Project kick-off: powered hand rehabilitation glove

Our client is a consumer health brand. It wants a set for people who exercise a weak or clenched left hand at home after a stroke. We make it under contract, 30,000 sets a year. The set has a powered glove, a small table unit, and a light glove for the healthy right hand, which commands the weak one.

What it has to do:
- Fit a medium hand, about 175 mm long and 85 mm across the knuckles, with wrists from 165 to 200 mm round.
- Bend each long finger through at least 200°, summed over its length, and thumb and little finger through at least 140°.
- Open and close against 0.15 kg at every fingertip. A full stroke takes 6 s at most. The user sets the strength.
- Let the user leave out any digit, to train one finger alone.
- Free the hand at one touch, or when the power fails, even if the controller has hung.

Limits:
- The weak hand carries no more than 260 g.
- The table unit stays within 120 x 80 x 60 mm without its connections, and can stand 0.7 m from either hand.
- It runs from the user's own USB-C charger, 5 V and 2 A, and takes no more than 6 W. The standard plug is 8.25 x 2.4 mm, with a body of up to 12.35 x 6.5 mm. There is no battery.
- Noise is at most 55 dB(A) at 1 m, since people train in front of the television.
- Users press clumsily: each control has to stand a push of 20 N.
- It is used indoors, against skin and sweat, and put on with one hand.

The brand wants to sell the set for about 250 dollars. That leaves little for drives, so expect to justify each one.

## Design

### Opening a hand that wants to stay shut

The hard case is opening. A load of 0.15 kg is 1.47 N at the fingertip, about 100 mm from the knuckle on a 175 mm hand. That is 0.15 N m at the root of a long finger, before the glove's own stiffness. The drive must work both ways, since a clenched hand has to be pulled open and a weak one pushed shut.

The 260 g limit keeps motors off the hand. The price and the 6 W limit leave room for one real drive, not five.

### Why air, and why bellows

A hinged frame needs its axes over the wearer's knuckles, and those move from hand to hand. Cords running 10 mm from the joint would need 15 N each, and they only pull. Five digits would take ten cords, with a winch or a clutch for each digit. Plain air bladders only push.

A bellows on the back of the finger does both. It stands on a strip that bends but hardly stretches. Pressure lengthens the bellows and curls the finger; suction shortens it and opens the finger. One pump can serve all five digits.

### How big a bellows fits between two fingers

Fingers on an 85 mm hand lie about 21 mm apart, and a glove spreads them to 23 mm. Folds of 20 mm leave 3 mm between neighbours. With 13.6 mm valleys and a 0.5 mm wall, the working diameter is 16.3 mm and the area 209 mm². The axis lies 15.35 mm above the middle of the strip.

At 65 kPa the force is 0.065 x 209 = 13.6 N, and the torque 13.6 x 15.35 = 0.21 N m. Folds of 16 mm, equally deep, would have 119 mm² and give 0.12 N m, which is too little.

The folds come in groups of four between holders. Each group bends by 32°, which changes its length by 8.6 mm. Long fingers have seven groups (224°), the thumb six (192°) and the little finger five (160°).

With the hand straight, the second group of a long finger is the worst. The tip is 82 mm away, which takes 0.12 N m. Straightening the folds and the strip takes an estimated 0.06 N m, and the weight of the glove's finger 0.01. The sum is 0.19 N m against 0.21.

### Rail, clips and end blocks

The strip is a TPU rail of 90 Shore A, 21 mm wide and 1.3 mm thick. At 13.6 N its tension is 13.6 / 25 = 0.5 MPa, so it stretches little. Raised pads carry the holders, and the thin strip between them bends. The side flanges take the seams.

Acetal clips hold the 14 mm necks through 9.6 mm mouths, so a bellows presses in sideways and can be replaced. One clip serves all 27 places. The end blocks take the thrust through two feet each, because it acts well above the pad and tries to tip them.

At 30,000 sets a year all of these are injection moulded. The rails are moulded curled and on their side, so the clips' seats are T-slots straight across them. The bellows are bought, blow-moulded in TPU of 85 Shore A. A fitting and a cap of harder TPU are solvent-bonded to their ends.

### Cloth that follows the stroke

The rail is sewn to a 2 mm foam laminate back. Stretch-knit pockets hold the fingertips, and a band holds the middle of each long finger. The strip lies above the finger's joints, so a fingertip slides about 42 mm in its pocket over the full stroke; a glued or tight fingertip would fight the drive. Laminate and mesh are die-cut, and the stretch knit is laser-cut.

### One pump, and handles instead of coils

The pump is a 5 V, 3 W diaphragm type for 3 L/min, +100 and -75 kPa. Two three-way solenoid valves connect either its outlet or its inlet to the glove. A third valve, open without current, is held shut while the pump runs.

The currents are 0.6 + 2 x 0.22 + 0.08 = 1.12 A, or 5.6 W. Five more solenoids to select digits would add up to 5.5 W and break the limit. So each digit has a small three-way plug valve with a handle, turned by the healthy hand. Four stand in a row on the wrist, 18.3 mm apart, so that their 17.4 mm handles clear each other. The thumb's valve sits by its root.

A 20 N push on the far end of a handle acts 16.2 mm from the manifold's face. On the valve's 6.2 mm tang that gives 324 / 23.3 = 14 MPa, or 28 with a notch factor of 2 at its sharp shoulder; ABS yields at about 40.

### Stopping without the controller

The middle key has its own touch chip, which cuts the supply to pump and valves. The vent valve then opens and frees pressure and suction alike. A power failure does the same, and the hose also pulls out by hand. A pressure sensor ends each stroke at the level set with the outer keys, 5 to 65 kPa. A relief valve limits both directions to 70 kPa.

A digit that is shut off must come free too. A valve that only closed would keep its finger under pressure or suction until the handle was turned back. So the shut valve seals the manifold's side and opens the finger's to the air, by a slot in its seal and a 1.5 mm hole in its barrel. Measured round from the manifold's port, the slot begins at 161°, and the hole lies at 122° and reaches 14° to each side. It opens after 161 - 122 - 14 = 25° of the handle's turn, before the manifold's port closes at 14 + 18 = 32°, so a handle left half-way traps no air either.

### The table unit

A 2 mm ABS tub holds the pump on foam pads and in a soft rubber sleeve, against noise. The board hangs under the top frame; its cross-shaped outline leaves the corners to the four screw towers. A smoked face covers one large digit and three touch keys. Openings of 12.8 x 7 mm pass the largest USB-C plug body.

### Hose, tubes and leads

One hose of 4 x 6 mm, about 1 m long, feeds a manifold on the wrist. Five separate hoses would stiffen the arm. Short tubes of 3 x 5 mm branch to the fingers. Three tightly bent tubes that carry suction are 2.5 x 5 mm, since a thicker wall resists kinking. The healthy hand's glove has a push button in its palm, on a lead of about 0.8 m.

### Assembly and service

Rails, pockets and bands are sewn to the open finger backs, and these to the hand. Clips and blocks snap in next. Each bellows is leak-tested with its ends bonded, and then pressed in. The manifold and tubes follow. In the unit, pump, valves and tubes go into the tub first. The top is plugged in while lifted, and four screws from below close it.

### Check against the brief

- Fit: the wrist tapes hold fully from 150 to 228 mm, so the wrist range is met. The strap holds on hands up to 95 mm wide. Finger fit is to be tested, above all how much fingertip stays in the pocket with the hand open: 50 - 42 = 8 mm by layout. If it slips out, the pocket must reach further back.
- Bend: 224°, 192° and 160° by layout; to be tested under load.
- 0.15 kg at the tip: 0.21 N m against 0.19, a thin margin; to be tested. It needs some 60 kPa of suction, where the pump has little flow left. At 1000 m altitude the pump reaches only about 67 kPa. If samples fall short, the bellows' axis must go higher.
- 6 s stroke: 4 to 5 s estimated with all five digits loaded; to be tested.
- Strength setting (5 to 65 kPa) and command by the healthy hand (palm button): met. Single digits: met for the fingers by a valve each, open for the thumb, as told below.
- Freeing the hand: met. The vent valve frees every digit whose valve is open, and a digit shut off stands open to the air. Each plug valve needs a leak test in both positions, since its seal has only 1.25 mm on each side of the slot and can be put on the wrong way round. A seal put on wrongly can be tight in both positions and still trap the finger's air, so the test must also show that air blown into the finger's port of a shut valve comes out of the hole.
- Mass on the hand: about 230 g as drawn (digits 160, cloth 40, valves and manifold 30). That is inside 260; to be weighed. The set comes to about 560 g.
- Unit: 106.8 x 72 x 54 mm with its hose socket; met. Both hands reach 0.7 m; met.
- Power: 5.6 W for the drives leaves 0.4 W for controller and display, a thin margin; to be tested. Their currents must add up to 80 mA at most, which makes 1.2 A of the charger's 2. The largest standard plug fits its opening, and there is no battery; met.
- Noise: to be tested.
- Skin and sweat, and putting on with one hand: to be tested. Wrist band and palm strap close with hook tape, which one hand can press on.
- 20 N push: the row valves' tangs carry it by the sum above. Their glue and the seam under them, and the other controls, are to be tested. The thumb's valve hangs on two soft tubes, which can't carry that push; it needs a seat on the wrist band, not in the model yet.
- Price: not costed; that must be done before release. One pump, hand valves, one clip for all places and shared long-finger parts serve it.

Some weak spots stay open. Nothing solid stops the closing stroke; only the sensor does, with the relief valve behind it. Each group needs a stop that goes taut at the fist, such as a tape over its folds; the model has none so far. Ten solvent bonds a glove each need a leak test. The bellows' spring rate and their roundness under suction must be proven on first samples. With the fingers curled, the thumb lies inside them, and moved alone it can meet the ring finger's pocket. Its root must be turned until its path is clear.

design.py (build123d, millimetres) builds the pieces and their assembly, and ends with product, the parts list, where each made piece names the folder of its shop programs. Its other words: bodies: what moves as one, the first standing still; joins: how the copies of a body hold; joints: a tree, each at 0 in the pose drawn; holds_by: the pair that keeps a setting, or hand, or load; stops: copies that meet at the end of a range; cables: drawn only; order: each copy with the way it comes from, and how far; show: about six seconds of the product at work; flexes: a piece that bends as the hinge; slings: cloth or cord fast to two bodies; yearly: how many are made in a year; spec: the ratings, loads, sizes and flows of such a product; drives: what moves each axis; tools: tool points with their payload. Part 1 of 3:

FILE: design.py
"""Pneumatic hand rehabilitation set: powered left glove, pump unit, hose, and mirror glove with its lead."""

from math import cos, degrees, hypot, pi, radians, sin, tan

from build123d import *


# ---------------------------------------------------------------- Fingers
# A digit is a row of stations, each with a clip or an end block; a group of four folds lies between two stations.
# The first group lies straight on the back of the hand, and the others on one arc.
CURL_R = 35.5  # underside of the rail, at rest
CURL = 24  # degrees from station to station at rest; the same all along a digit, and in one plane
STROKE_ANGLE = 32  # of each group, from the open hand to the fist
AXIS_H = 16  # bellows axis over the rail's underside
GROUP = radians(CURL) * (CURL_R + AXIS_H)
FOLD_D, VALLEY_D, FOLDS = 20, 13.6, 4
CREST_LAND, VALLEY_LAND = 1, 0.4
NECK_D, NECK_HALF, NECK_SEAMS = 14, 4.1, (-0.4, 1.6)
BELLOWS_WALL, NECK_BORE, ROOT_CUFF, TIP_CUFF = 0.5, 11, -2.4, 4.8  # the cuffs end so far from the first and the last station
SPIGOT_D, SPIGOT_BORE, SPIGOT_END = NECK_BORE - 0.05, NECK_BORE - 2.6, 3.6
RAIL_W, RAIL_T, RAIL_DRAFT = 21, 1.3, 0.1
RAIL_TAIL, RAIL_NOSE = 9, 11.5  # it ends so far behind the first clip, and beyond the last station
PAD_W, PAD_LEN, PAD_H, PAD_RAMP, PAD_BLEND = 13, 8.6, 5.5, 1, 1.4
CLIP_LEN, CLIP_TOP, CLIP_BACK, CLIP_FRONT, CLIP_MOUTH = 7.6, 24.8, 8.6, 6.4, 9.6
TEE_STEM, TEE_HEAD, TEE_W, TEE_Z, TEE_PITCH, TEE_PLAY, TEE_CATCH = 2, 4.4, 10.4, (2.8, 4), 6.4, 0.04, 0.4  # the T-feet of clips and tip block
STUD_D, STUD_HEAD_D, STUD_CATCH, STUD_PITCH = 3.2, 4.8, 2.3, 8  # the root block's studs
BLOCK_W, BLOCK_TOP, BLOCK_WALL, BLOCK_MOUTH = 16, 26, 1.5, 12.6
ROOT_BLOCK_X, TIP_BLOCK_X = (-9, 4), (-4, 8)
WINDOW_R, ROOT_FILLET, TIP_FILLET = 0.3, 1.5, 1  # the upper corners of a block's window, and the feet of its walls, which bend both ways at each stroke
FLANGE_D, STEM_D, STEM_MOUTH, FITTING_END = 16.4, 5, 4.2, 17.5
ROOT_SLOTS, TIP_SLOT = list(zip(ROOT_BLOCK_X, (STEM_D, NECK_D), (STEM_MOUTH, BLOCK_MOUTH))), (TIP_BLOCK_X[0], NECK_D, BLOCK_MOUTH)
NEOPRENE, KNIT, STRETCH_KNIT, TAPE_T = 2, 1.5, 1, 1
NEEDLE_D, SEAM_PITCH, SEAM_EDGE, OVERLOCK_DIP = 1, 3, 1.4, 0.15
FINGER_W, FINGER_TIP, TIP_CORNER, ROOT_PAD_REAR = 22.5, 17, 4, 13
SEAM_Y = (PAD_W + RAIL_W) / 4  # the needle goes through the middle of the rail's flange, the back, and the allowance of pocket or band
ALLOWANCE, TURN_R, SEAM_SINK = 7, 2 * STRETCH_KNIT, 0.25  # the knit that is turned in under the back, the outside of that turn, and how far it beds in
KNUCKLE_LAP = 18  # degrees by which a digit's back laps its tongue on the hand's cloth
# A pocket reaches so many degrees back from the tip. A fingertip goes 50 mm in, and draws back by 30 mm from the curl at rest to the open hand, by 42 from the fist.
POCKET_ARC, KEEL_R, NOTCH = 76, 4, 2
FINGER_LEAN, THUMB_LEAN = 40, 45  # of a pocket's keel: the mouths are 64 and 72 mm round inside
BAND_LEN, BAND_DEPTH, BAND_STATION = 11, 20, 2.25  # 70 mm round inside
FINGER_PITCH = 23
GROUPS = {"thumb": 6, "index": 7, "middle": 7, "ring": 7, "little": 5}
LEADS = {"index": 0, "middle": 3, "ring": 1, "little": 1}  # how far a root lies ahead of the index finger's

# ---------------------------------------------------------------- Hand, valves and manifold
# The hand's frame lies on the index finger's root: x toward the fingers, y toward the little finger. The wrist's crease is at x = -58.
HAND = Pos(1, -106, 82.2) * Rot(0, 0, 198.5) * Rot(0, -27.5, 0) * Rot(-43.5, 0, 0)
HAND_REAR, HAND_WAIST, HAND_FRONT, TONGUE_W = -70, -30, 20, 20.5
WEB, WEB_R = [(6, HAND_WAIST, 3), (7, -8, 12), (2, HAND_FRONT, 1.5)], 3  # the corners of the thumb's web: depth, x and radius
WRIST_X, WRIST_Y, WRIST_FLANK = (-70, -36), 18, 30  # the empty band lies as a wedge, closed as for the smallest wrist
WRIST_LAP, WRIST_TAIL = 46, 8  # its outer end, and the last run of its inner end
WRIST_R, WRIST_SMALL_R, FLANK_ANGLE, WRIST_SLOPE = 9, 5, 100, 43
THUMB_X, THUMB_DOWN, THUMB_SPREAD = -45, 9, 20
THUMB_ROOT = Pos(THUMB_DOWN, THUMB_X - WRIST_X[0], 2 * NEOPRENE) * Rot(0, 0, 90 - THUMB_SPREAD)  # on the band's flank
FINGER_ROOTS = {name: Pos(lead, k * FINGER_PITCH) for k, (name, lead) in enumerate(LEADS.items())}
TAPE_L, TAPE_W = 24, 14
STRAP_X, STRAP_W, STRAP_RUNS, STRAP_FOLD_R = -23, 18, (14, 78, 72), 2  # its hook tape holds with its whole length on hands to 95 mm wide
VALVE_PITCH, VALVE_H, VALVE_TILT = 18.3, 17, 5
BARREL_D, BARREL_TOP, BARREL_LOW, STOP_H, STOP_ARC = 9.6, 5, -8, 1.8, 55
PLUG_D, PLUG_TAPER, PLUG_PLAY = 6, 0.022, 0.3  # the bore at the ports, its draft and the plug's play in it
SEAL_LEN, SEAL_WALL, SEAL_SQUEEZE, SEAL_GRIP, SEAL_FLATS, GROOVE_LEN = 4.4, 1, 0.2, 0.06, 3.2, 6.6
WAIST_D = PLUG_D - 2 * (SEAL_WALL - SEAL_SQUEEZE)
RELEASE_ANGLE = 122  # from the manifold's port round to the barrel's hole to the air, which opens before that port closes
LEG_W, LEG_GAP, LEG_ROOT, LEG_CATCH = 2.6, 3, -4.1, 0.4
DETENT_D, DETENT_RISE, DETENT_LEN = 1.4, 0.2, 1.2  # a rib on each leg, and how far it stands into its groove in the barrel
HANDLE_L, HANDLE_W, HANDLE_TOP, HANDLE_BLEND = 17.4, 3.8, 11, 3
SHANK_D, TANG_D, SEAT_W = 7, 6.2, 9  # a valve's rear port, its end in the manifold
PORT_SHOULDER, PORT_END, PORT_BORE = 7.5, 13.5, 1.6
TUBE, HOSE = (5, 3), (6, 4)  # outside and bore
THICK_BORE = 2.5  # of the thick-walled 5 mm tube, which stays open in tight bends under suction; it goes on the same barbs
BARB_STRETCH, BARB_STEP, BARB_GRIP, LINK_GAP = 0.9, 0.2, 6, 1
ROW_MID = -1.5 * VALVE_PITCH
HEADER_W, HEADER_H, HEADER_END, HEADER_WALL = 65, 9.6, 17, 1.4
WELD_RIDGE_W, WELD_RIDGE_H = 0.7, 0.3  # the lid's energy director
LID_LAND = HEADER_END + WELD_RIDGE_H
THUMB_PORT_Y, HOSE_PORT_Y = -2, -33
LID_BARB_END = HEADER_END + HEADER_WALL + 8
COVER_W, COVER_REAR, COVER_WALL, COVER_FLANGE, COVER_EDGE_R = 71, 22, 1.4, 3.6, 1.8
COVER_SEAM_X, PANEL_SUNK, PANEL_X, ROOF_PANEL, END_PANEL = 9.6, 0.3, 15.2, (8, 63), (7, 12)  # the seam behind its front, and the sunk panels in its roof and its end
STITCH_D, STITCH_PITCH, STITCHES = 1.2, 4, 5
ROW_X, ROW_Y = -46.5, 7  # the index finger's valve
COVER = HAND * Pos(ROW_X, ROW_Y, -NEOPRENE) * Rot(0, 0, 180)
TILT = Pos(0, 0, VALVE_H) * Rot(0, VALVE_TILT, 0)
ROW = COVER * TILT

# ---------------------------------------------------------------- Pump unit
UNIT_L, UNIT_W, UNIT_H, UNIT_R = 105, 72, 54, 20
RIM_W, RIM_H, FACE_T, FACE_SUNK, FACE_GAP = 3.5, 3, 1, 0.4, 0.2
WALL, DRAFT, HEEL_R, FOOT_D, FOOT_H = 2, 1.5, 6, 10, 2
SEAM_Z, FLOOR_Z = UNIT_H - RIM_H, FOOT_H + WALL
DECK_TOP = UNIT_H - FACE_SUNK - FACE_T
DECK_Z = DECK_TOP - WALL
BOARD_T, BOARD_TOP, BOARD_SCREW_HOLE, GUIDE_PIN_HOLE = 1.6, 44, 2.4, 2.2
BOARD_Z = BOARD_TOP - BOARD_T
BOARD_LONG, BOARD_CROSS = (88, 43), (46, 65.6)  # the two arms of its outline
BOARD_SCREWS = [(x, y) for x in (-19.5, 19.5) for y in (-28.5, 28.5)]
TOWERS, TOWER_TOP = [(x, y) for x in (-28, 28) for y in (-26.5, 26.5)], 42  # they stand 2 mm clear of the pump's head
TOWER_D, WELL_D = (8.6, 7.9), (6, 5.4)  # at the floor and at the top
FEET = [(x, y) for x in (-38, 38) for y in (-16, 16)]
KEYS = [(-36.5, y) for y in (-17, 0, 17)]
SPRING_D, SPRING_WIRE = 7, 0.4
DIGIT_X, DIGIT_W, DIGIT_H, STROKE = -1, 24, 45, 3.4
SEGMENTS = [(DIGIT_X, y * DIGIT_H / 2, DIGIT_W - STROKE - 2.6, STROKE) for y in (-1, 0, 1)] + [(DIGIT_X + x * DIGIT_W / 2, y * DIGIT_H / 4, STROKE, DIGIT_H / 2 - 1.4) for x in (-1, 1) for y in (-1, 1)]
GUIDE_PINS = [(DIGIT_X, y * DIGIT_H / 4) for y in (-1, 1)]
USB_W, USB_H, USB_LEN, USB_DEPTH, USB_FRONT = 8.94, 3.26, 6.8, 6.2, 33.1  # USB Type-C receptacle
USB_Z = BOARD_TOP + USB_H / 2
USB_BODY_W, USB_BODY_H, USB_BODY_L, USB_RELIEF, LEAD_D = 10.5, 6, 17, 4.5, 3.4
USB_OPENING = (12.8, 7)  # it passes the largest USB Type-C plug body, 12.35 x 6.5
INLINE_L, WIRE_D = 16, 1
LEAD_SOCKETS = {"pump": (11, -28.5), "inlet valve": (11, 28.5), "outlet valve": (-11, 28.5), "vent valve": (-11, -28.5)}
JST_PITCH, JST_H, JST_PLUG = 2, 6, 2  # JST PH
PLUG_GRIP = 0.04
PUMP_HEAD, PUMP_H, PUMP_LEN, MOTOR_D, PUMP_PORT_H, PUMP_PORT_Y, PUMP_PORT_END = 24.3, 40, 51, 24.2, 37.7, 4.9, 30.7
PUMP_PORT_D, PUMP_X, MOTOR_Y, MOTOR_Z = 4, -46.5, -8, 19.5
SLEEVE_X, SLEEVE_D, SLEEVE_WALL, SLEEVE_LEN, SLEEVE_SQUEEZE = -8, 28, 2.2, 20, 0.05
CLAMP_W, CLAMP_SPAN, CLAMP_Z = 12, 37, MOTOR_Z + 1
COIL_X, COIL_W, COIL_H, SOLENOID_PORTS = (-24, -4), 13, 15, (-30, 11, 12.5)  # rear, front and side port ends
SOLENOIDS = {"inlet valve": (18, 14), "outlet valve": (37, 4)}
SOLENOID_POST, FOAM, FOAM_FITTED = (27.5, -5), (12, 8, 1.5), 1
VALVE_CLAMP_Z = FLOOR_Z + COIL_H + FOAM_FITTED
PUMP_SEATS, PUMP_SEAT_Z = [(-36, y) for y in (-14.5, 14.5)], MOTOR_Z - PUMP_HEAD / 2 - FOAM_FITTED
VENT_AT, VENT_BODY, VENT_TOP, VENT_POCKET_H = (5, -25.5), (9, 7, 16), 25, 9
AIR_X, AIR_Z = 37, 37  # centre of the socket's cross
AIR_ARMS, AIR_BARB = (13.5, 16), 12  # the lengths of its two side barbs and of its rear ones
AIR_FORKS = {"inlet valve": -4.5, "vent valve": 1.5, "pressure sensor": 7}
AIR_BORES = {"relief valve": 1.8, "outlet valve": 1.8, "inlet valve": PORT_BORE, "vent valve": PORT_BORE, "pressure sensor": 1.2}
SENSOR_AT, SENSOR_BODY, SENSOR_PORT, SENSOR_TUBE = (29, 13), (7, 7, 3.5), (3, 9.5), (4, 2)  # XGZP6859D, and its port's diameter and height
SOCKET_D, SOCKET_BORE, SOCKET_FLANGE, SOCKET_END = 9.6, 7, (11, 12.4), 17.3
FORK_T, FORK_W, FORK_Z = 3.4, 17, AIR_Z - 4
NOSE_LEN, GRIP_LEN, GRIP_D, PLUG_WAIST = 11.9, 18, 8, 6.5
RING_BORE, RING_CORD, RING_X = 4.5, 1.5, (-9.7, -6.6)

# ---------------------------------------------------------------- Mirror glove
MIRROR_L, MIRROR_H, CUFF_W = 140, 15.5, 7
MIRROR_CUFF, MIRROR_KNUCKLES = (-48, 47), (-64, 45)  # the folds' places across it, at the wrist and at the fingers
SLOTS, SLOT_W, SLOT_DEPTH = (-42, -8, 26), 10, 29
THUMB_HOLE = (48, -22, 26)
MIRROR_THUMB = [(20, -42), (37, -52), (67, -51), (84, -5), (54, 15)]
PALM_PAD = [(74, 41, 4), (75, 6, 4), (88, -4, 6), (73, -48, 2), (107, -53, 8), (109, -10), (107, 40, 8)]
TAB_AT, TAB_L, TAB_W = (24, 0), 56, 20
SWITCH_AT, TRAY_L, TRAY_W, TRAY_H, TRAY_WALL, TRAY_LEDGE = (92, 10), 26, 36, 6.5, 1.2, 2.7
SWITCH_BOARD = (TRAY_L - 2 * TRAY_WALL - 0.8, TRAY_W - 2 * TRAY_WALL - 0.8)
SWITCH_LEAD, TRAY_RIB_PITCH = [(-1.9, 13), (1.9, 13)], 9  # the cores' joints stand free, 1.5 mm over the floor and 2.5 mm from the nearest rib
LEAD_HOLE, SOCKET_AT = (92, 35, 6), (MIRROR_L - 4, 9)  # the pigtail's way out through the back, and its socket's mouth
LEAD_TAPE_AT, LEAD_TAPE, WEBBING, WEBBING_FLANGE = (103, 19, -42), (3.4, 2, 16), 0.5, 3.5
MIRROR = Pos(-62, 143, USB_BODY_H + 0.5 + WEBBING) * Rot(0, 0, -20)

DOWN, ABOUT, ON_AXIS, UNDER_RAIL = Rot(180, 0, 0), Rot(0, 0, 180), Pos(0, 0, AXIS_H), Pos(0, 0, -NEOPRENE)
UPRIGHT = Plane.ZX


# ================================================================ Helpers
def curled(k):
    """The frame k curled groups further along a digit: x toward the tip, z away from the finger."""
    return Pos(0, 0, -CURL_R) * Rot(0, CURL * k, 0) * Pos(0, 0, CURL_R)


def straight(k):
    return Pos(GROUP * k, 0, 0)


def across(station, x=0):
    """The plane square to the bellows, x beyond a station's frame."""
    return Plane(station * Pos(x, 0, AXIS_H) * Plane.YZ.location)


def point(place, x=0, y=0, z=0):
    return (place * Pos(x, y, z)).position


def way(place, x=0, y=0, z=0):
    return point(place, x, y, z) - place.position


def outline(corners):
    """A face through corners (x, y) or (x, y, radius), anticlockwise."""
    with BuildSketch(mode=Mode.PRIVATE) as sketch:
        Polygon(*[c[:2] for c in corners], align=None)
        for x, y, radius in (c for c in corners if len(c) == 3):
            fillet(sketch.vertices().sort_by_distance((x, y, 0))[0], radius)
    return sketch.sketch.face()


def turned(profile, plane=Plane.XY):
    """The solid of a profile of (x, diameter), turned about the plane's x."""
    with BuildPart(mode=Mode.PRIVATE) as part:
        with BuildSketch(plane):
            Polygon(*[(x, d / 2) for x, d in profile], align=None)
        revolve(axis=Axis(plane.origin, plane.x_dir))
    return part.part


def barb(start, end, bore):
    """Profile of a hose barb for tube of that bore."""
    step, neck = 1 if end > start else -1, bore + BARB_STRETCH + 0.05
    return [(start, neck), (end - 2.7 * step, neck), (end - 2.5 * step, neck + 2 * BARB_STEP), (end, bore + 0.5)]


def stretched_end(size, grip, stretch=BARB_STRETCH):
    """Profile of a tube's end, outside and inside, where it is stretched over a barb whose tip is at 0."""
    outside, bore = size
    swollen = outside + 2 * stretch / 3
    return [(0, outside), (-1.5, swollen), (-grip, swollen), (-grip, bore + stretch), (-1.5, bore + stretch), (0, bore)]


def fold_edge(a, b):
    """The frame on a panel's edge from a to b: x points off the panel, y along the edge."""
    along = (Vector(*b[:2]) - Vector(*a[:2])).normalized()
    return Plane((*a[:2], 0), x_dir=(along.Y, -along.X, 0), z_dir=(0, 0, 1)).location


def fold_turn(angle, radius, thickness):
    """The height of a fold's axis, and the move from its start to its end. A positive angle folds up."""
    height = thickness + radius if angle > 0 else -radius
    return height, Pos(0, 0, height) * Rot(0, -angle, 0) * Pos(0, 0, -height)


def flap(length, width, corner=0):
    """A plain panel beyond a fold."""
    rounded = (corner,) if corner else ()
    return [(0, 0), (length, 0, *rounded), (length, width, *rounded), (0, width)], {}


def cloth(pattern, thickness, place=Location()):
    """Folded cloth. A pattern is (corners, folds); folds maps an edge's first corner to (angle, inside radius, next pattern or None)."""
    with BuildPart(mode=Mode.PRIVATE) as part:
        panels = [(pattern, place)]
        for (corners, folds), at in panels:
            extrude(Plane(at) * outline(corners), thickness, dir=way(at, z=1))
            for k, (angle, radius, beyond) in folds.items():
                a, b = corners[k], corners[(k + 1) % len(corners)]
                edge, width = at * fold_edge(a, b), hypot(b[0] - a[0], b[1] - a[1])
                height, turn = fold_turn(angle, radius, thickness)
                section = Plane(edge * Plane.YZ.location) * outline([(0, 0), (width, 0), (width, thickness), (0, thickness)])
                revolve(section, Axis(point(edge, z=height), way(edge, y=-1 if angle > 0 else 1)), abs(angle))
                if beyond:
                    panels.append((beyond, edge * turn))
    return part.part


def seam(a, b):
    """The needle holes of a seam from a to b."""
    count = round(hypot(b[0] - a[0], b[1] - a[1]) / SEAM_PITCH)
    return [tuple(p + (q - p) * (k + 0.5) / count for p, q in zip(a, b)) for k in range(count)]


def stitched(pattern, needles):
    """Cloth of a (pattern, thickness, place), with a needle hole under each of these frames on its top."""
    with BuildPart() as part:
        add(cloth(*pattern))
        with Locations(*needles):
            Cylinder(NEEDLE_D / 2, 2 * pattern[1] + 0.4, mode=Mode.SUBTRACT)
    return part.part


def tube(size, start, end, leads, through=(), grip=BARB_GRIP, stretch=BARB_STRETCH):
    """Soft tube pushed over two barbs. start and end are frames at the barbs' tips, with x pointing off the barb.
    Its way has a corner so far (leads) off each tip and those of through between; each corner takes the widest arc that it has room for."""
    corners = [start.position, point(start, leads[0]), *map(Vector, through), point(end, leads[1]), end.position]
    sides = [b - a for a, b in zip(corners, corners[1:])]
    turns = [0, *(tan(radians(u.get_angle(v)) / 2) for u, v in zip(sides, sides[1:])), 0]
    room = [(side.length - 0.4) / (a + b) for side, a, b in zip(sides, turns, turns[1:])]
    here = start.position
    with BuildPart() as part:
        with BuildLine():
            for k in range(1, len(sides)):
                cut, before, after = turns[k] * min(room[k - 1 : k + 1]), sides[k - 1].normalized(), sides[k].normalized()
                Line(here, corners[k] - before * cut)
                here = corners[k] + after * cut
                TangentArc(corners[k] - before * cut, here, tangent=before)
            Line(here, end.position)
        with BuildSketch(Plane(start.position, z_dir=way(start, 1))):
            Circle(size[0] / 2)
            Circle(size[1] / 2, mode=Mode.SUBTRACT)
        sweep()
        with Locations(start, end):
            add(turned(stretched_end(size, grip, stretch)))
    return part.part


def thick_tube(*route):
    """The thick-walled 5 mm tube; its ends stretch further."""
    return tube((TUBE[0], THICK_BORE), *route, stretch=BARB_STRETCH + TUBE[1] - THICK_BORE)


# ================================================================ Finger pieces
def neck_rings(station, start, end):
    """Planes and diameters of a neck's outside between two places along it, with its two mould seams."""
    profile = {start: NECK_D, end: NECK_D} | {x + dx: NECK_D - dip for x in NECK_SEAMS for dx, dip in ((-0.4, 0), (0, 0.2), (0.4, 0))}
    return [(across(station, x), d) for x, d in sorted(profile.items()) if start <= x <= end]


def fold_rings(path):
    """Planes and diameters of the folds' outside, from neck to neck."""
    pitch = (GROUP - 2 * NECK_HALF) / FOLDS
    rings = [(across(path(0), NECK_HALF - 0.3), NECK_D), (across(path(0), NECK_HALF), NECK_D)]
    for k in range(FOLDS):
        crest = NECK_HALF + (k + 0.5) * pitch
        rings += [(across(path(crest / GROUP), side * CREST_LAND / 2), FOLD_D) for side in (-1, 1)]
        if k < FOLDS - 1:
            rings += [(across(path((crest + pitch / 2) / GROUP), side * VALLEY_LAND / 2), VALLEY_D) for side in (-1, 1)]
    return rings + [(across(path(1), -NECK_HALF), NECK_D), (across(path(1), 0.3 - NECK_HALF), NECK_D)]


def rings_inside(rings, wall):
    """The rings that lie one wall inside these: the top and the bottom line of the section are each set in by it."""
    lines = []
    for side in (1, -1):
        line = [plane.origin + plane.y_dir * side * d / 2 for plane, d in rings]
        inward = [Vector(0, side, 0).cross(b - a).normalized() for a, b in zip(line, line[1:])]
        lines.append([p + (u + v) * wall / (1 + u.dot(v)) for p, u, v in zip(line[1:], inward, inward[1:])])
    return [(Plane((top + bottom) / 2, x_dir=(0, 1, 0), z_dir=Vector(0, 1, 0).cross(top - bottom)), (top - bottom).length) for top, bottom in zip(*lines)]


def through_rings(rings, rounded=()):
    """The solid through (plane, diameter) rings, with the edges of those that rounded picks rounded by a wall's thickness."""
    with BuildPart(mode=Mode.PRIVATE) as part:
        for plane, d in rings:
            with BuildSketch(plane):
                Circle(d / 2)
        loft(ruled=True)
        if rounded:
            fillet([edge for edge in edges() if edge.is_closed and rounded[0] < edge.length / pi < rounded[1]], BELLOWS_WALL)
    return part.part


def bellows(path, start=NECK_SEAMS[0], end=NECK_SEAMS[0]):
    # A digit's bellows is bought whole: one blow moulding with no joint from cuff to cuff. It is drawn in lengths, from seam to seam, so that each group bends
    # TPU, 85 Shore A and 17 MPa: a group's folds spring with 0.45 N/mm. The necks' thicker wall keeps them round under suction, also where the clips are open.
    plain = NECK_HALF - 1
    bore = lambda k, *places: [(across(path(k), x), NECK_BORE) for x in places]
    with BuildPart() as part:
        add(through_rings([*neck_rings(path(0), start, plain), *fold_rings(path)[1:-1], *neck_rings(path(1), -plain, end)], (FOLD_D - 0.1, FOLD_D + 0.1)))
        add(through_rings([*bore(0, start, plain), *rings_inside(fold_rings(path), BELLOWS_WALL), *bore(1, -plain, end)]), mode=Mode.SUBTRACT)
    return part.part


def make_root_bellows():
    return bellows(straight, start=ROOT_CUFF)


def make_bellows():
    return bellows(curled)


def make_tip_bellows():
    return bellows(curled, end=TIP_CUFF)


def stud():
    """A barbed stud that snaps into the root pad."""
    foot = STUD_CATCH - 1.5
    return turned([(foot, 0), (foot, STUD_D - 0.4), (STUD_CATCH - 0.3, STUD_HEAD_D), (STUD_CATCH, STUD_HEAD_D), (STUD_CATCH, STUD_D), (PAD_H + 0.5, STUD_D), (PAD_H + 0.5, 0)], UPRIGHT)


def tee(play=0, head=TEE_HEAD):
    """A T-foot that lies across the rail, with a lead-in at the end that goes in first, or with play its slot."""
    with BuildPart(mode=Mode.PRIVATE) as part:
        with BuildSketch(Plane.XY.offset(TEE_Z[0] - play)):
            Rectangle(head + 2 * play, TEE_W + 2 * play)
            chamfer(vertices().group_by(Axis.Y)[0], 0.8)
        extrude(amount=TEE_Z[1] - TEE_Z[0] + 2 * play)
        with BuildSketch(Plane.XY.offset(TEE_Z[1])):
            Rectangle(TEE_STEM + 2 * play, TEE_W + 2 * play)
        extrude(amount=PAD_H + 0.5 - TEE_Z[1])
    return part.part


def tee_slot():
    """A foot's seat in a pad. It is blind toward the thumb; the foot slides in from the other side and snaps behind the narrower mouth."""
    return [tee(TEE_PLAY), Pos(0, PAD_W / 2) * tee(TEE_PLAY, TEE_HEAD - 2 * TEE_CATCH)]


def block_feet(span, pitch):
    return [Pos(sum(span) / 2 + side * pitch / 2, 0) for side in (-1, 1)]


def make_clip():
    # Its lips hook 2.2 mm round each side of the neck, which is pinched flat to go in.
    with BuildPart() as part:
        with BuildSketch(Plane.YZ):
            add(outline([(-CLIP_FRONT, PAD_H), (CLIP_FRONT, PAD_H), (CLIP_BACK, PAD_H + 3), (CLIP_BACK, CLIP_TOP, 1.5), (-CLIP_FRONT, CLIP_TOP, 0.6)]))
            with Locations((0, AXIS_H)):
                Circle(NECK_D / 2 + 0.02, mode=Mode.SUBTRACT)
                Rectangle(2 * CLIP_FRONT, CLIP_MOUTH, align=(Align.MAX, Align.CENTER), mode=Mode.SUBTRACT)
            lips = [v for v in vertices() if abs(v.X + CLIP_FRONT) < 0.01 and abs(abs(v.Y - AXIS_H) - CLIP_MOUTH / 2) < 0.01]
            chamfer(lips, 0.9)
        extrude(amount=CLIP_LEN / 2, both=True, taper=0.6)
        add(tee())
    return part.part


def block_slot(x, width, mouth):
    """The seat in a block's wall at x, and the way in to it from the side, which is narrower than the seat."""
    lip, flare = width / 2, (width - mouth) / 2
    with BuildPart(mode=Mode.PRIVATE) as part:
        with BuildSketch(across(Location(), x)):
            Circle(width / 2 + 0.02)
            Polygon((0, -mouth / 2), (0, mouth / 2), (-lip, mouth / 2), (-BLOCK_W / 2, mouth / 2 + flare / 2), (-BLOCK_W / 2, -mouth / 2 - flare / 2), (-lip, -mouth / 2), align=None)
        extrude(amount=BLOCK_WALL + 0.4, both=True)
    return part.part


def end_block(span, sole, slots, feet, sole_fillet):
    """A frame that is open to both sides, with a slot (x of its wall, seat, mouth) for what it holds. Two feet bear the bellows' thrust as a couple."""
    rear, front, floor, roof = span[0] + BLOCK_WALL, span[1] - BLOCK_WALL, sole + BLOCK_WALL, BLOCK_TOP - BLOCK_WALL
    with BuildPart() as part:
        with BuildSketch(Plane.XZ):
            add(outline([(span[0], sole, 0.3), (span[1], sole, 0.3), (span[1], BLOCK_TOP, 2), (span[0], BLOCK_TOP, 2)]))
            add(outline([(rear, floor, sole_fillet), (front, floor, sole_fillet), (front, roof, WINDOW_R), (rear, roof, WINDOW_R)]), mode=Mode.SUBTRACT)
        extrude(amount=BLOCK_W / 2, both=True, taper=0.6)
        add([block_slot(*slot) for slot in slots], mode=Mode.SUBTRACT)
        add(feet)
    return part.part


def make_root_block():
    return end_block(ROOT_BLOCK_X, PAD_H - NEOPRENE, ROOT_SLOTS, [place * UNDER_RAIL * stud() for place in block_feet(ROOT_BLOCK_X, STUD_PITCH)], ROOT_FILLET)


def make_tip_block():
    return end_block(TIP_BLOCK_X, PAD_H, [TIP_SLOT], [place * tee() for place in block_feet(TIP_BLOCK_X, TEE_PITCH)], TIP_FILLET)


def make_root_fitting():
    # Hard TPU, 55 Shore D, solvent-bonded in the bellows' first cuff. Its flange and collar take the block's rear wall between them.
    wall_out, wall_in = ROOT_BLOCK_X[0] - 0.1, ROOT_BLOCK_X[0] + BLOCK_WALL + 0.1
    collar = wall_out - 1.4
    return turned([
        (-FITTING_END, PORT_BORE), *barb(collar, -FITTING_END, TUBE[1])[::-1], (collar + 0.1, STEM_D + 3), (wall_out - 0.1, STEM_D + 3.1), (wall_out, STEM_D), (wall_in, STEM_D),
        (wall_in + 0.2, FLANGE_D), (wall_in + 1.8, FLANGE_D), (wall_in + 2, NECK_D), (ROOT_CUFF, NECK_D), (ROOT_CUFF, SPIGOT_D), (SPIGOT_END - 0.6, SPIGOT_D), (SPIGOT_END, SPIGOT_D - 0.8),
        (SPIGOT_END, SPIGOT_BORE), (wall_in + 2.2, SPIGOT_BORE - 0.3), (wall_in + 1.8, PORT_BORE + 0.3)])


def make_tip_cap():
    # Hard TPU, solvent-bonded over the bellows' last cuff. Its end pushes on the block under pressure, and its rim pulls on it under suction.
    rim, end = TIP_BLOCK_X[0] + BLOCK_WALL + 0.1, TIP_BLOCK_X[1] - BLOCK_WALL - 0.1
    return turned([(TIP_CUFF, 0), (TIP_CUFF, NECK_D + 0.04), (rim, NECK_D + 0.2), (rim, FLANGE_D), (end - 0.6, FLANGE_D - 0.2), (end, FLANGE_D - 1.4), (end, 0)])


def pad(station, x0, x1, strip):
    """A raised pad whose ramps blend into a strip of that thickness."""
    ramps = [[(x + side * (PAD_RAMP + PAD_BLEND), strip - 1), (x + side * PAD_RAMP, strip, PAD_BLEND), (x, PAD_H, 0.4)] for x, side in ((x0, -1), (x1, 1))]
    with BuildPart(mode=Mode.PRIVATE) as part:
        with BuildSketch(Plane(station * Plane.XZ.location)):
            add(outline(ramps[1] + ramps[0][::-1]))
        extrude(amount=PAD_W / 2, both=True, taper=0.6)
    return part.part


def block_pad(station, span, strip):
    return pad(station, span[0] - 0.8, span[1] + 0.8, strip)


def rail_seats(groups):
    """The frames of a rail's T-slots: one for each clip, and two for the tip block."""
    return [curled(k) for k in range(groups - 1)] + [curled(groups - 1) * place for place in block_feet(TIP_BLOCK_X, TEE_PITCH)]


def rail(groups):
    # TPU, 90 Shore A: one strip from the first clip, where its frame lies, to the tip. Its edges are the flanges by which it is sewn.
    # It is moulded curled and on its side, so the clips' seats are T-slots across it
    clips, last = [curled(k) for k in range(groups - 1)], curled(groups - 1)
    with BuildPart() as part:
        with BuildSketch(Plane.YZ) as section:
            Polygon((0, 0), (RAIL_W / 2, RAIL_DRAFT), (RAIL_W / 2, RAIL_T - RAIL_DRAFT), (0, RAIL_T), align=None)
            mirror(about=Plane.YZ)
        revolve(axis=Axis((0, 0, -CURL_R), (0, 1, 0)), revolution_arc=CURL * len(clips))
        extrude(section.sketch, -RAIL_TAIL, dir=(1, 0, 0))
        extrude(last * section.sketch, RAIL_NOSE, dir=way(last, 1))
        add([*(pad(station, -PAD_LEN / 2, PAD_LEN / 2, RAIL_T) for station in clips), block_pad(last, TIP_BLOCK_X, RAIL_T)])
        with Locations(*rail_seats(groups)):
            add(tee_slot(), mode=Mode.SUBTRACT)
    return part.part


def make_rail():
    return rail(GROUPS["index"])


def make_thumb_rail():
    return rail(GROUPS["thumb"])


def make_little_rail():
    return rail(GROUPS["little"])


def make_root_pad():
    # TPU, 90 Shore A, as thick as the digit's back, which it meets at the first clip. The rail's tail laps it, and one seam on each side goes through both.
    with BuildPart() as part:
        with BuildSketch():
            add(outline([(-ROOT_PAD_REAR, -RAIL_W / 2, 3), (GROUP, -RAIL_W / 2), (GROUP, RAIL_W / 2), (-ROOT_PAD_REAR, RAIL_W / 2, 3)]))
        extrude(amount=NEOPRENE, taper=1)
        add(block_pad(Location(), ROOT_BLOCK_X, NEOPRENE))
        with Locations(*block_feet(ROOT_BLOCK_X, STUD_PITCH)):
            Cylinder(STUD_D / 2, 3 * PAD_H, mode=Mode.SUBTRACT)
            Cylinder(STUD_HEAD_D / 2 + 0.1, 2 * STUD_CATCH, mode=Mode.SUBTRACT)
    return part.part


def back_pattern(groups):
    """The one strip of cloth under a rail, in the frame of its last station: the straight tip, and the curl back to the first clip."""
    end = [(0, -FINGER_W / 2), (FINGER_TIP, -FINGER_W / 2, TIP_CORNER), (FINGER_TIP, FINGER_W / 2, TIP_CORNER), (0, FINGER_W / 2)]
    return (end, {3: (-CURL * (groups - 1), CURL_R - NEOPRENE, None)}), NEOPRENE, UNDER_RAIL


def along_back(s):
    """The frame on top of that cloth, so far along it."""
    return curled(degrees(min(s, 0) / (CURL_R - NEOPRENE / 2)) / CURL) * Pos(max(s, 0), 0)


def back_seams(groups, y=SEAM_Y):
    """The stitches along both sides of it."""
    rear = -radians(CURL * (groups - 1)) * (CURL_R - NEOPRENE / 2)
    return [hole for side in (-1, 1) for hole in seam((rear + 1, side * y), (FINGER_TIP - TIP_CORNER, side * y))]


def back_needles(groups):
    """Its needle holes: along both sides, and across the pocket's toe."""
    toe = FINGER_TIP - (FINGER_W / 2 - SEAM_Y)
    return back_seams(groups) + seam((toe, 1 - SEAM_Y), (toe, SEAM_Y - 1))


def back(groups):
    loops = back_seams(groups, (FINGER_W + NEEDLE_D) / 2 - OVERLOCK_DIP)
    return stitched(back_pattern(groups), [along_back(s) * Pos(0, y) for s, y in back_needles(groups) + loops])


def make_finger_back():
    return back(GROUPS["index"])


def make_thumb_back():
    return back(GROUPS["thumb"])


def make_little_back():
    return back(GROUPS["little"])


def turned_in(width, angle=90, mitres=(0, 0)):
    """The fold of a seam allowance that lies flat under the back."""
    return angle, TURN_R - STRETCH_KNIT, ([(0, 0), (ALLOWANCE, mitres[0]), (ALLOWANCE, width - mitres[1]), (0, width)], {})


def pocket_wall(rim, length, mitres):
    """A side of a pocket. rim: the corners of its top edge, as height and place along the keel; its allowance is notched at each, to follow the curl."""
    runs = [(Vector(a), Vector(b)) for a, b in zip(rim, rim[1:])]
    ends = [tuple(end)[:2] for a, b in runs for end in (a + (b - a).normalized() * NOTCH / 2, b - (b - a).normalized() * NOTCH / 2)]
    return [(0, 0), *ends, (0, length)], {2 * k + 1: turned_in((b - a).length - NOTCH, mitres=mitres[k]) for k, (a, b) in enumerate(runs)}


def pocket_pattern(lean):
    # One piece of stretch knit: a keel that leans back from the toe, and two walls. Its allowances are turned in, and sewn on a glover's post machine.
    place = Pos(FINGER_TIP - TURN_R, 0, -NEOPRENE - TURN_R) * Rot(0, -lean, 0) * Pos(0, 0, -TURN_R)
    under = [curled(-share * POCKET_ARC / CURL) * Pos(0, 0, SEAM_SINK) for share in (1, 0.7, 0.4, 0.1)] + [Pos(FINGER_TIP - ALLOWANCE, 0)]
    corners = [point(place.inverse() * frame, z=-NEOPRENE - TURN_R) for frame in under]
    mouth, front, half = corners[0].X, corners[-1].X + 1, FINGER_W / 2 - KEEL_R
    mitres = [(0, 0)] * (len(corners) - 2) + [(0, 3)]
    near = pocket_wall([(c.Z - KEEL_R, c.X - mouth) for c in corners], front - mouth, mitres)
    far = pocket_wall([(c.Z - KEEL_R, front - c.X) for c in corners[::-1]], front - mouth, [pair[::-1] for pair in mitres[::-1]])
    keel = [(mouth, -half), (front, -half), (0, -half), (0, half), (front, half), (mouth, half)]
    folds = {0: (90, KEEL_R - STRETCH_KNIT, near), 2: turned_in(2 * half, 180 - lean, (4.5, 4.5)), 4: (90, KEEL_R - STRETCH_KNIT, far)}
    return (keel, folds), STRETCH_KNIT, place


def make_finger_pocket():
    return cloth(*pocket_pattern(FINGER_LEAN))


def make_thumb_pocket():
    return cloth(*pocket_pattern(THUMB_LEAN))


def finger_band_pattern():
    # A loop of stretch knit under the finger; its two ends are turned in, and bar-tacked in the rail's seams.
    radius = FINGER_W / 2 - STRETCH_KNIT
    height = BAND_DEPTH - radius - TURN_R
    leg, end = flap(height, BAND_LEN)[0], turned_in(BAND_LEN)
    place = Plane((-BAND_LEN / 2, -FINGER_W / 2, -NEOPRENE - TURN_R - height - SEAM_SINK), x_dir=(0, 0, 1), z_dir=(0, 1, 0)).location
    return (leg, {1: end, 3: (180, radius, (leg, {1: end}))}), STRETCH_KNIT, place


def make_finger_band():
    return cloth(*finger_band_pattern())


# ================================================================ Hand, valves and manifold
def tongue(root):
    """The edge of the hand's cloth under a digit's first clip, and the fold that carries it on under the digit's back."""
    edge = [tuple(point(root, GROUP, side * TONGUE_W / 2))[:2] for side in (-1, 1)]
    return edge, (-KNUCKLE_LAP, CURL_R - 2 * NEOPRENE, None)


def hand_back_pattern():
    # One flat panel carries the fingers' roots and the manifold, so that the tubes between them lie alike on a hand and off it.
    middle = ROW_Y - ROW_MID
    left, right = [middle + side * (COVER_W / 2 + COVER_FLANGE + 1) for side in (-1, 1)]
    index, little = -TONGUE_W / 2, 3 * FINGER_PITCH + FINGER_W / 2 + 1
    web = [(0, 0), *[(depth, x - HAND_WAIST, radius) for depth, x, radius in WEB], (0, HAND_FRONT - HAND_WAIST)]  # it turns down toward the thumb
    corners, folds = [(HAND_REAR, left, 3), (ROW_X + 5, left, 10), (HAND_WAIST, index), (HAND_FRONT, index)], {2: (-FLANK_ANGLE, WEB_R, (web, {}))}
    for root in FINGER_ROOTS.values():
        edge, folds[len(corners)] = tongue(root)
        corners += edge
    corners += [(HAND_FRONT, little), (HAND_WAIST, little, 10), (ROW_X + 5, right, 10), (HAND_REAR, right, 3)]
    return (corners, folds), NEOPRENE, Pos(0, 0, -2 * NEOPRENE)


def make_hand_back():
    return cloth(*hand_back_pattern())


def wrist_top_w():
    """The width of the band's top, at which its two ends lap under the wrist with the hook tape between them."""
    slope, flank = radians(WRIST_SLOPE), radians(FLANK_ANGLE)
    return (WRIST_FLANK * sin(flank - slope) + (WRIST_R - WRIST_SMALL_R) * (1 + cos(slope)) - NEOPRENE - TAPE_T) / sin(slope)


def wrist_under_w():
    """The length of the band's underside, from the little finger's side to the bend below the flank."""
    slope, flank = radians(WRIST_SLOPE), radians(FLANK_ANGLE)
    return wrist_top_w() * cos(slope) + WRIST_FLANK * cos(flank - slope) + (WRIST_R - WRIST_SMALL_R) * sin(slope)


def wrist_band_pattern():
    # It goes round the wrist under the manifold. Its flank on the thumb's side carries the thumb's root.
    # It is 257 mm long inside: the inner end runs on inside the flank, so that both hook tapes hold with their whole length from 150 to 228 mm of girth.
    (rear, front), top_w, heel = WRIST_X, wrist_top_w(), FLANK_ANGLE - WRIST_SLOPE - 180
    width, outer_r, inner_r = front - rear, WRIST_R - NEOPRENE, WRIST_R - 2 * NEOPRENE - TAPE_T
    edge, under_thumb = tongue(THUMB_ROOT)
    flank = [(0, 0), (WRIST_FLANK, 0), (WRIST_FLANK, width), *edge, (0, width)], {1: (heel, outer_r, flap(WRIST_LAP, width, 6)), 3: under_thumb}
    inner_flank = flap(WRIST_FLANK, width)[0], {1: (-FLANK_ANGLE, inner_r, flap(WRIST_TAIL, width, 6))}
    underside = flap(wrist_under_w(), width)[0], {1: (heel, inner_r, inner_flank)}
    folds = {0: (-FLANK_ANGLE, outer_r, flank), 2: (WRIST_SLOPE - 180, WRIST_SMALL_R - NEOPRENE, underside)}
    return ([(rear, WRIST_Y), (front, WRIST_Y), (front, WRIST_Y + top_w), (rear, WRIST_Y + top_w)], folds), NEOPRENE, Pos(0, 0, -3 * NEOPRENE)


def make_wrist_band():
    return cloth(*wrist_band_pattern())


def strap_pattern():
    # Worn, it crosses the palm and the thumb's web to the back of the hand. It lies unfastened and doubled back under the hand's back
    tab, run, end = STRAP_RUNS
    across_palm = (flap(run, STRAP_W)[0], {1: (180, STRAP_FOLD_R, flap(end, STRAP_W, 7))})
    return (flap(tab, STRAP_W)[0], {1: (-180, STRAP_FOLD_R, across_palm)}), KNIT, Location()


def make_palm_strap():
    return cloth(*strap_pattern())


def hook_tape_pattern():
    return ([(x * TAPE_L / 2, y * TAPE_W / 2, 3) for x, y in ((-1, -1), (1, -1), (1, 1), (-1, 1))], {}), TAPE_T, Location()


def make_hook_tape():
    return cloth(*hook_tape_pattern())


def seat_d(z):
    return PLUG_D + PLUG_TAPER * z


def plug_seat():
    """The barrel's bore, with a lead-in for the seal."""
    mouth, top = seat_d(BARREL_TOP) + 0.6, BARREL_TOP + STOP_H
    return turned([(BARREL_LOW, 0), *[(z, seat_d(z)) for z in (BARREL_LOW, BARREL_TOP - 0.8)], (BARREL_TOP, mouth), (top, mouth + 0.1), (top, 0)], UPRIGHT)


def sectors(start, end):
    """Two opposite sectors of the barrel's rim, between these angles."""
    with BuildSketch(mode=Mode.PRIVATE) as sketch:
        Circle(BARREL_D / 2 - 0.2)
        Circle(WAIST_D / 2 + 0.5, mode=Mode.SUBTRACT)
        with PolarLocations(0, 2):
            Polygon((0, 0), *[Vector(BARREL_D, 0).rotate(Axis.Z, angle) for angle in (end, (end + start + 180) / 2, start + 180)], align=None, mode=Mode.SUBTRACT)
    return sketch.sketch


def port_bore(length, d=PORT_BORE):
    return turned([(0, 0), (0, d - 0.2), (length, d + 0.06), (length, 0)])


def detents(count, play):
    """The ribs on the plug's legs, or with play their grooves at the barrel's foot."""
    with BuildPart(mode=Mode.PRIVATE) as part:
        with BuildSketch(Plane.XY.offset(BARREL_LOW - 0.3)), PolarLocations((seat_d(BARREL_LOW) - DETENT_D) / 2 + DETENT_RISE, count, 90):
            Circle(DETENT_D / 2 + play)
        extrude(amount=DETENT_LEN + 0.3 + 6 * play)
    return part.part


def valve_body(rear):
    """The barrel, with a barb toward the finger and a rear port of that profile."""
    with BuildPart() as part:
        for end in (BARREL_TOP, BARREL_LOW):
            with BuildSketch():
                Circle(BARREL_D / 2)
            extrude(amount=abs(end), dir=(0, 0, end), taper=1)
        extrude(Plane.XY.offset(BARREL_TOP) * sectors(180 - STOP_ARC, 180), STOP_H)  # the stops
        add(turned([(0, 0), *rear, (PORT_END, 0)]))
        add(turned([(0, 0), *barbed_port(), (PORT_END, 0)]), rotation=(0, 0, 180))
        add([plug_seat(), detents(4, 0.05)], mode=Mode.SUBTRACT)
        with PolarLocations(0, 2):
            add(port_bore(PORT_END), mode=Mode.SUBTRACT)
        add(Rot(0, 0, RELEASE_ANGLE) * port_bore(BARREL_D), mode=Mode.SUBTRACT)  # it frees a digit that is shut off
    return part.part


def barbed_port():
    return [(0, STEM_D), (PORT_SHOULDER, STEM_D), *barb(PORT_SHOULDER, PORT_END, TUBE[1])]


def make_valve_body():
    # Its shank carries a hand's turn and push on the handle into the manifold.
    return valve_body([(0, SHANK_D), (PORT_SHOULDER, SHANK_D), (PORT_SHOULDER, TANG_D), (PORT_END - 0.5, TANG_D - 0.1), (PORT_END, TANG_D - 0.9)])


def make_thumb_valve_body():
    return valve_body(barbed_port())


def handle(bottom):
    """A round hub that blends into two tapering wings."""
    with BuildPart(mode=Mode.PRIVATE) as part:
        with BuildSketch(Plane.XY.offset(bottom)):
            Circle(BARREL_D / 2)
            with PolarLocations(HANDLE_L / 4, 2):
                Trapezoid(HANDLE_W + 1, HANDLE_L / 2, 85, rotation=-90)
            fillet(vertices().filter_by(lambda v: 1 < abs(v.X) < BARREL_D / 2), HANDLE_BLEND)
            fillet(vertices().filter_by(lambda v: abs(v.X) > HANDLE_L / 2 - 0.1), 1.2)
        extrude(amount=HANDLE_TOP - bottom)
        with BuildSketch(Plane.YZ), Locations((0, (bottom + HANDLE_TOP) / 2)):
            Rectangle(2 * BARREL_D, HANDLE_TOP - bottom)
        extrude(amount=HANDLE_L, both=True, taper=1.5, mode=Mode.INTERSECT)
        fillet(edges().filter_by(lambda edge: edge.center().Z > HANDLE_TOP - 0.5 and abs(edge.center().X) > 0.1), 0.6)
    return part.part

def make_valve_plug():
    # The cross hole lies along the handle. Two legs snap through the barrel; pinched together, they let the plug out again.
    # Their ribs click into the barrel at both stops, and hold the handle there with 35 to 45 N mm.
    hub, catch, groove = BARREL_TOP + STOP_H + 0.2, BARREL_LOW - 0.2, GROOVE_LEN / 2
    journal = lambda z: (z, seat_d(z) - PLUG_PLAY)
    head = seat_d(BARREL_LOW) + 2 * LEG_CATCH
    with BuildPart() as part:
        add(turned([
            (catch - 1.4, 0), (catch - 1.4, head - 1.3), (catch - 0.3, head), (catch, head), journal(catch), journal(-groove), (-groove + 0.1, WAIST_D), (groove - 0.1, WAIST_D), journal(groove),
            journal(hub + 1), (hub + 1, 0)], UPRIGHT))
        add(handle(hub))
        with BuildSketch(Plane.XY.offset(LEG_ROOT)):  # the legs
            Circle(BARREL_D / 2)
            Rectangle(LEG_W, BARREL_D - 1, mode=Mode.SUBTRACT)
            Rectangle(LEG_W, LEG_GAP)
        extrude(amount=BARREL_LOW, mode=Mode.SUBTRACT)
        add(detents(2, 0))
        with GridLocations(SEAL_FLATS + 2, 0, 2, 1):  # the flats that carry the seal round
            Box(2, WAIST_D, SEAL_LEN, mode=Mode.SUBTRACT)
        extrude(Plane.XY.offset(BARREL_TOP + 0.2) * sectors(90, 180 - STOP_ARC), STOP_H + 0.2)  # the lugs that meet the stops
        add(post(SEAL_LEN / 2, HANDLE_TOP, 1.8, 5), mode=Mode.SUBTRACT)
        Cylinder(PORT_BORE / 2, BARREL_D, rotation=(0, 90, 0), mode=Mode.SUBTRACT)
    return part.part


def seal_bore():
    with BuildPart(mode=Mode.PRIVATE) as part:
        with BuildSketch():
            Circle((WAIST_D - SEAL_GRIP) / 2)
            Rectangle(SEAL_FLATS - SEAL_GRIP, 2 * WAIST_D, mode=Mode.INTERSECT)
        extrude(amount=SEAL_LEN / 2, both=True)
    return part.part


def make_plug_seal():
    # A greased sleeve, squeezed by a fifth: it seals round the ports.
    # Its slot, a good third of the way round, stays on the finger's port, and joins it to the barrel's hole when the valve is shut
    d, half = WAIST_D - SEAL_GRIP + 2 * SEAL_WALL, SEAL_LEN / 2
    with BuildPart() as part:
        add(turned([(-half, 0), (-half, d - 0.6), (-half + 0.3, d), (half - 0.3, d), (half, d - 0.6), (half, 0)], UPRIGHT))
        add(seal_bore(), mode=Mode.SUBTRACT)
        Cylinder(PORT_BORE / 2 + 0.1, BARREL_D, rotation=(0, 90, 0), mode=Mode.SUBTRACT)
        edge = PORT_BORE / 2 + 0.15
        with Locations((edge, edge, 0)):  # the slot
            Box(BARREL_D, BARREL_D, 2 * edge, align=(Align.MAX, Align.MAX, Align.CENTER), mode=Mode.SUBTRACT)
    return part.part


def make_manifold():
    # Four blocks take the valves' rear ports; the gallery runs behind them.
    depth = HEADER_END - PORT_SHOULDER
    rear = Plane((HEADER_END, ROW_MID, 0), x_dir=(0, 1, 0), z_dir=(-1, 0, 0))
    with BuildPart() as part:
        with BuildSketch(rear):
            RectangleRounded(HEADER_W, HEADER_H, 2)
        extrude(amount=depth, taper=0.6)
        with BuildSketch(rear):
            RectangleRounded(HEADER_W - 2 * HEADER_WALL, HEADER_H - 2 * HEADER_WALL, 0.8)
        extrude(amount=HEADER_END - PORT_END + 0.5, taper=0.6, mode=Mode.SUBTRACT)
        with BuildSketch(rear.offset(HEADER_END - PORT_END + 0.5)), GridLocations(VALVE_PITCH, 0, 3, 1):
            RectangleRounded(VALVE_PITCH - SEAT_W, HEADER_H - 2 * HEADER_WALL - 0.1, 0.8)
        extrude(amount=PORT_END - 0.5 - PORT_SHOULDER - HEADER_WALL, taper=0.6, mode=Mode.SUBTRACT)
        with Locations(*[(0, -k * VALVE_PITCH, 0) for k in range(4)]):
            add(turned([(PORT_SHOULDER, 0), (PORT_SHOULDER, TANG_D + 0.5), (PORT_SHOULDER + 0.4, TANG_D + 0.14), (PORT_END, TANG_D + 0.02), (PORT_END, 0)]), mode=Mode.SUBTRACT)
    return part.part


def make_manifold_lid():
    # It is welded on ultrasonically. It stands here on its energy director, and sinks by 0.2 mm as that melts
    land = Plane((LID_LAND, ROW_MID, 0), x_dir=(0, 1, 0), z_dir=(-1, 0, 0))
    with BuildPart() as part:
        with BuildSketch(-land):
            RectangleRounded(HEADER_W, HEADER_H, 2)
        extrude(amount=HEADER_WALL - WELD_RIDGE_H, taper=1)
        with BuildSketch(land):  # the step that centres it for welding
            RectangleRounded(HEADER_W - 2 * HEADER_WALL - 0.1, HEADER_H - 2 * HEADER_WALL - 0.1, 0.8)
        extrude(amount=WELD_RIDGE_H + 0.6, taper=3)
        with BuildSketch(land):  # the energy director, round the middle of the land
            for side, mode in ((-1, Mode.ADD), (1, Mode.SUBTRACT)):
                inset = (HEADER_WALL + side * WELD_RIDGE_W) / 2
                RectangleRounded(HEADER_W - 2 * inset, HEADER_H - 2 * inset, 2 - inset, mode=mode)
        extrude(amount=WELD_RIDGE_H, taper=45)
        shoulder = LID_BARB_END - BARB_GRIP - 0.5
        for y, (_, bore) in ((THUMB_PORT_Y, TUBE), (HOSE_PORT_Y, HOSE)):
            with Locations((0, y, 0)):
                add(turned([(HEADER_END, 0), (HEADER_END, bore + 2), (shoulder, bore + 1.9), *barb(shoulder, LID_BARB_END, bore), (LID_BARB_END, 0)]))
                add(turned([(HEADER_END - 1, 0), (HEADER_END - 1, bore - 1.1), (LID_BARB_END, bore - 1.4), (LID_BARB_END, 0)]), mode=Mode.SUBTRACT)
    return part.part


def cover_body(inset):
    """The cover's outside, or with an inset its room: front and roof follow the tilted manifold."""
    with BuildPart(mode=Mode.PRIVATE) as part:
        with BuildSketch():
            with Locations((0, ROW_MID)):
                RectangleRounded(2 * (COVER_REAR - inset), COVER_W - 2 * inset, 3 - inset)
        extrude(amount=VALVE_H + HEADER_H, taper=1)
        front, roof = PORT_SHOULDER - 0.1 - COVER_WALL + inset, HEADER_H / 2 + COVER_WALL - inset
        with BuildSketch(Plane(TILT * Plane.XZ.location)):
            add(outline([(front, -20), (30, -20), (30, roof), (front, roof)]))
        extrude(amount=COVER_W, both=True, mode=Mode.INTERSECT)
        rims = faces().sort_by(Axis.Z)[-1].edges() + faces().sort_by(Axis.X)[0].edges()
        fillet(rims.filter_by(lambda edge: edge.center().Z > 1), COVER_EDGE_R - inset)
    return part.part


def end_panel():
    """The sunk panel in the cover's end on the thumb's side."""
    height = (VALVE_H + HEADER_H / 2) / 2
    wall = Pos(PANEL_X, ROW_MID + COVER_W / 2) * Rot(1, 0, 0) * Pos(0, -PANEL_SUNK, height) * Rot(-90, 0, 0)
    with BuildPart(mode=Mode.PRIVATE) as part:
        with BuildSketch(Plane(wall)):
            RectangleRounded(*END_PANEL, 1)
        extrude(amount=COVER_WALL, taper=-20)
    return part.part


def cover_lines():
    """The seam that runs over the cover, and the sunk panel in its roof."""
    with BuildPart(mode=Mode.PRIVATE) as part:
        with BuildSketch(Plane.XY.offset(COVER_WALL)):
            with Locations((COVER_SEAM_X, ROW_MID)):
                Rectangle(0.6, 2 * COVER_W)
            with Locations((PANEL_X, ROW_MID)):
                RectangleRounded(*ROOF_PANEL, 1.5)
        extrude(amount=VALVE_H + HEADER_H, taper=-0.6)
        add(cover_body(PANEL_SUNK), mode=Mode.SUBTRACT)
    return part.part


def cover_slots():
    """The notches for the valves' and the lid's ports. They are open below, so that the cover drops over them."""
    slots = [(PORT_SHOULDER - 1, -k * VALVE_PITCH, SHANK_D + 0.4) for k in range(4)] + [(COVER_REAR + 0.5, THUMB_PORT_Y, TUBE[0] + 1.4), (COVER_REAR + 0.5, HOSE_PORT_Y, HOSE[0] + 1.4)]
    with BuildPart(mode=Mode.PRIVATE) as part:
        for x, y, width in slots:
            with BuildSketch(Plane.YZ.offset(point(TILT, x).X + 3)):
                with Locations((y, point(TILT, x).Z + width / 2 + 0.5)):
                    Trapezoid(width + 0.8, VALVE_H + 6, 89, align=(Align.CENTER, Align.MAX))
                fillet(vertices().group_by(Axis.Y)[-1], width / 2 - 0.6)
            extrude(amount=-11.5 if x < HEADER_END else -6)
    return part.part


def make_manifold_cover():
    with BuildPart() as part:
        add(cover_body(0))
        with BuildSketch():  # the flange that is stitched to the hand back
            with Locations((COVER_REAR - 1, ROW_MID)):
                RectangleRounded(COVER_REAR + 1, COVER_W + 2 * COVER_FLANGE, 3, align=(Align.MAX, Align.CENTER))
            with Locations((COVER_REAR / 2 - 1.5, ROW_MID)), GridLocations(STITCH_PITCH, COVER_W + COVER_FLANGE - 0.4, STITCHES, 2):
                Circle(STITCH_D / 2, mode=Mode.SUBTRACT)
        extrude(amount=1.1)
        add([cover_body(COVER_WALL), cover_slots(), cover_lines(), end_panel()], mode=Mode.SUBTRACT)
    return part.part


def make_hose_plug():
    # Two O-rings 4.5 x 1.5, squeezed by a fifth, seal it and hold it in; a pull of the hand frees it. The plain part of the nose takes a knock.
    nose, groove = SOCKET_BORE - 0.2, SOCKET_BORE - 1.6 * RING_CORD
    land = nose - 0.5
    grooves = [corner for x, behind in zip(RING_X, (land, nose)) for corner in ((x - 1.1, land), (x - 1, groove), (x + 1, groove), (x + 1.1, behind))]
    ribs = [(x + dx, GRIP_D - dip) for x in range(3, GRIP_LEN - 1, 3) for dx, dip in ((-0.7, 0), (-0.3, 1), (0.3, 1), (0.7, 0))]
    return turned([
        (-NOSE_LEN, 2.6), (-NOSE_LEN, land - 0.8), (-NOSE_LEN + 0.5, land), *grooves, (0, nose), (0, GRIP_D), *ribs,
        (GRIP_LEN - 0.6, GRIP_D), (GRIP_LEN, GRIP_D - 1.2), *barb(GRIP_LEN, GRIP_LEN + BARB_GRIP + 0.5, HOSE[1]), (GRIP_LEN + BARB_GRIP + 0.5, 2.6), (PLUG_WAIST, 2.2)])


# ================================================================ Pump unit
def plan(inset):
    """The unit's outline, so far inside its rim."""
    return outline([(x * (UNIT_L / 2 - inset), y * (UNIT_W / 2 - inset), UNIT_R - inset) for x, y in ((-1, -1), (1, -1), (1, 1), (-1, 1))])


def post(z0, z1, d0, d1):
    """A drafted round post, or the pin that cores a hole."""
    return turned([(z0, 0), (z0, d0), (z1, d1), (z1, 0)], UPRIGHT)


def tub_body(inset):
    with BuildPart(mode=Mode.PRIVATE) as part:
        extrude(Plane(Pos(0, 0, SEAM_Z) * DOWN) * plan(0.4 + inset), SEAM_Z - FOOT_H - inset, taper=DRAFT)
        fillet(part.edges().group_by(Axis.Z)[0], HEEL_R - inset)
    return part.part


def tub_ports():
    """The openings in the tub's walls, by the way that they face: two for USB-C plugs and one for the air socket."""
    ports = {}
    for name, side in (("-Y", -1), ("+Y", 1)):
        with BuildPart(mode=Mode.PRIVATE) as port:
            with BuildSketch(Plane((0, side * (USB_FRONT - 1), USB_Z), x_dir=(1, 0, 0), z_dir=(0, side, 0))):
                RectangleRounded(*USB_OPENING, 1.5)
            extrude(amount=5, taper=-1)
        ports[name] = port.part
    ports["+X"] = Pos(AIR_X, 0, AIR_Z) * turned([(SOCKET_FLANGE[0], 0), (SOCKET_FLANGE[0], SOCKET_D + 0.1), (SOCKET_END + 1, SOCKET_D + 0.3), (SOCKET_END + 1, 0)])
    return ports
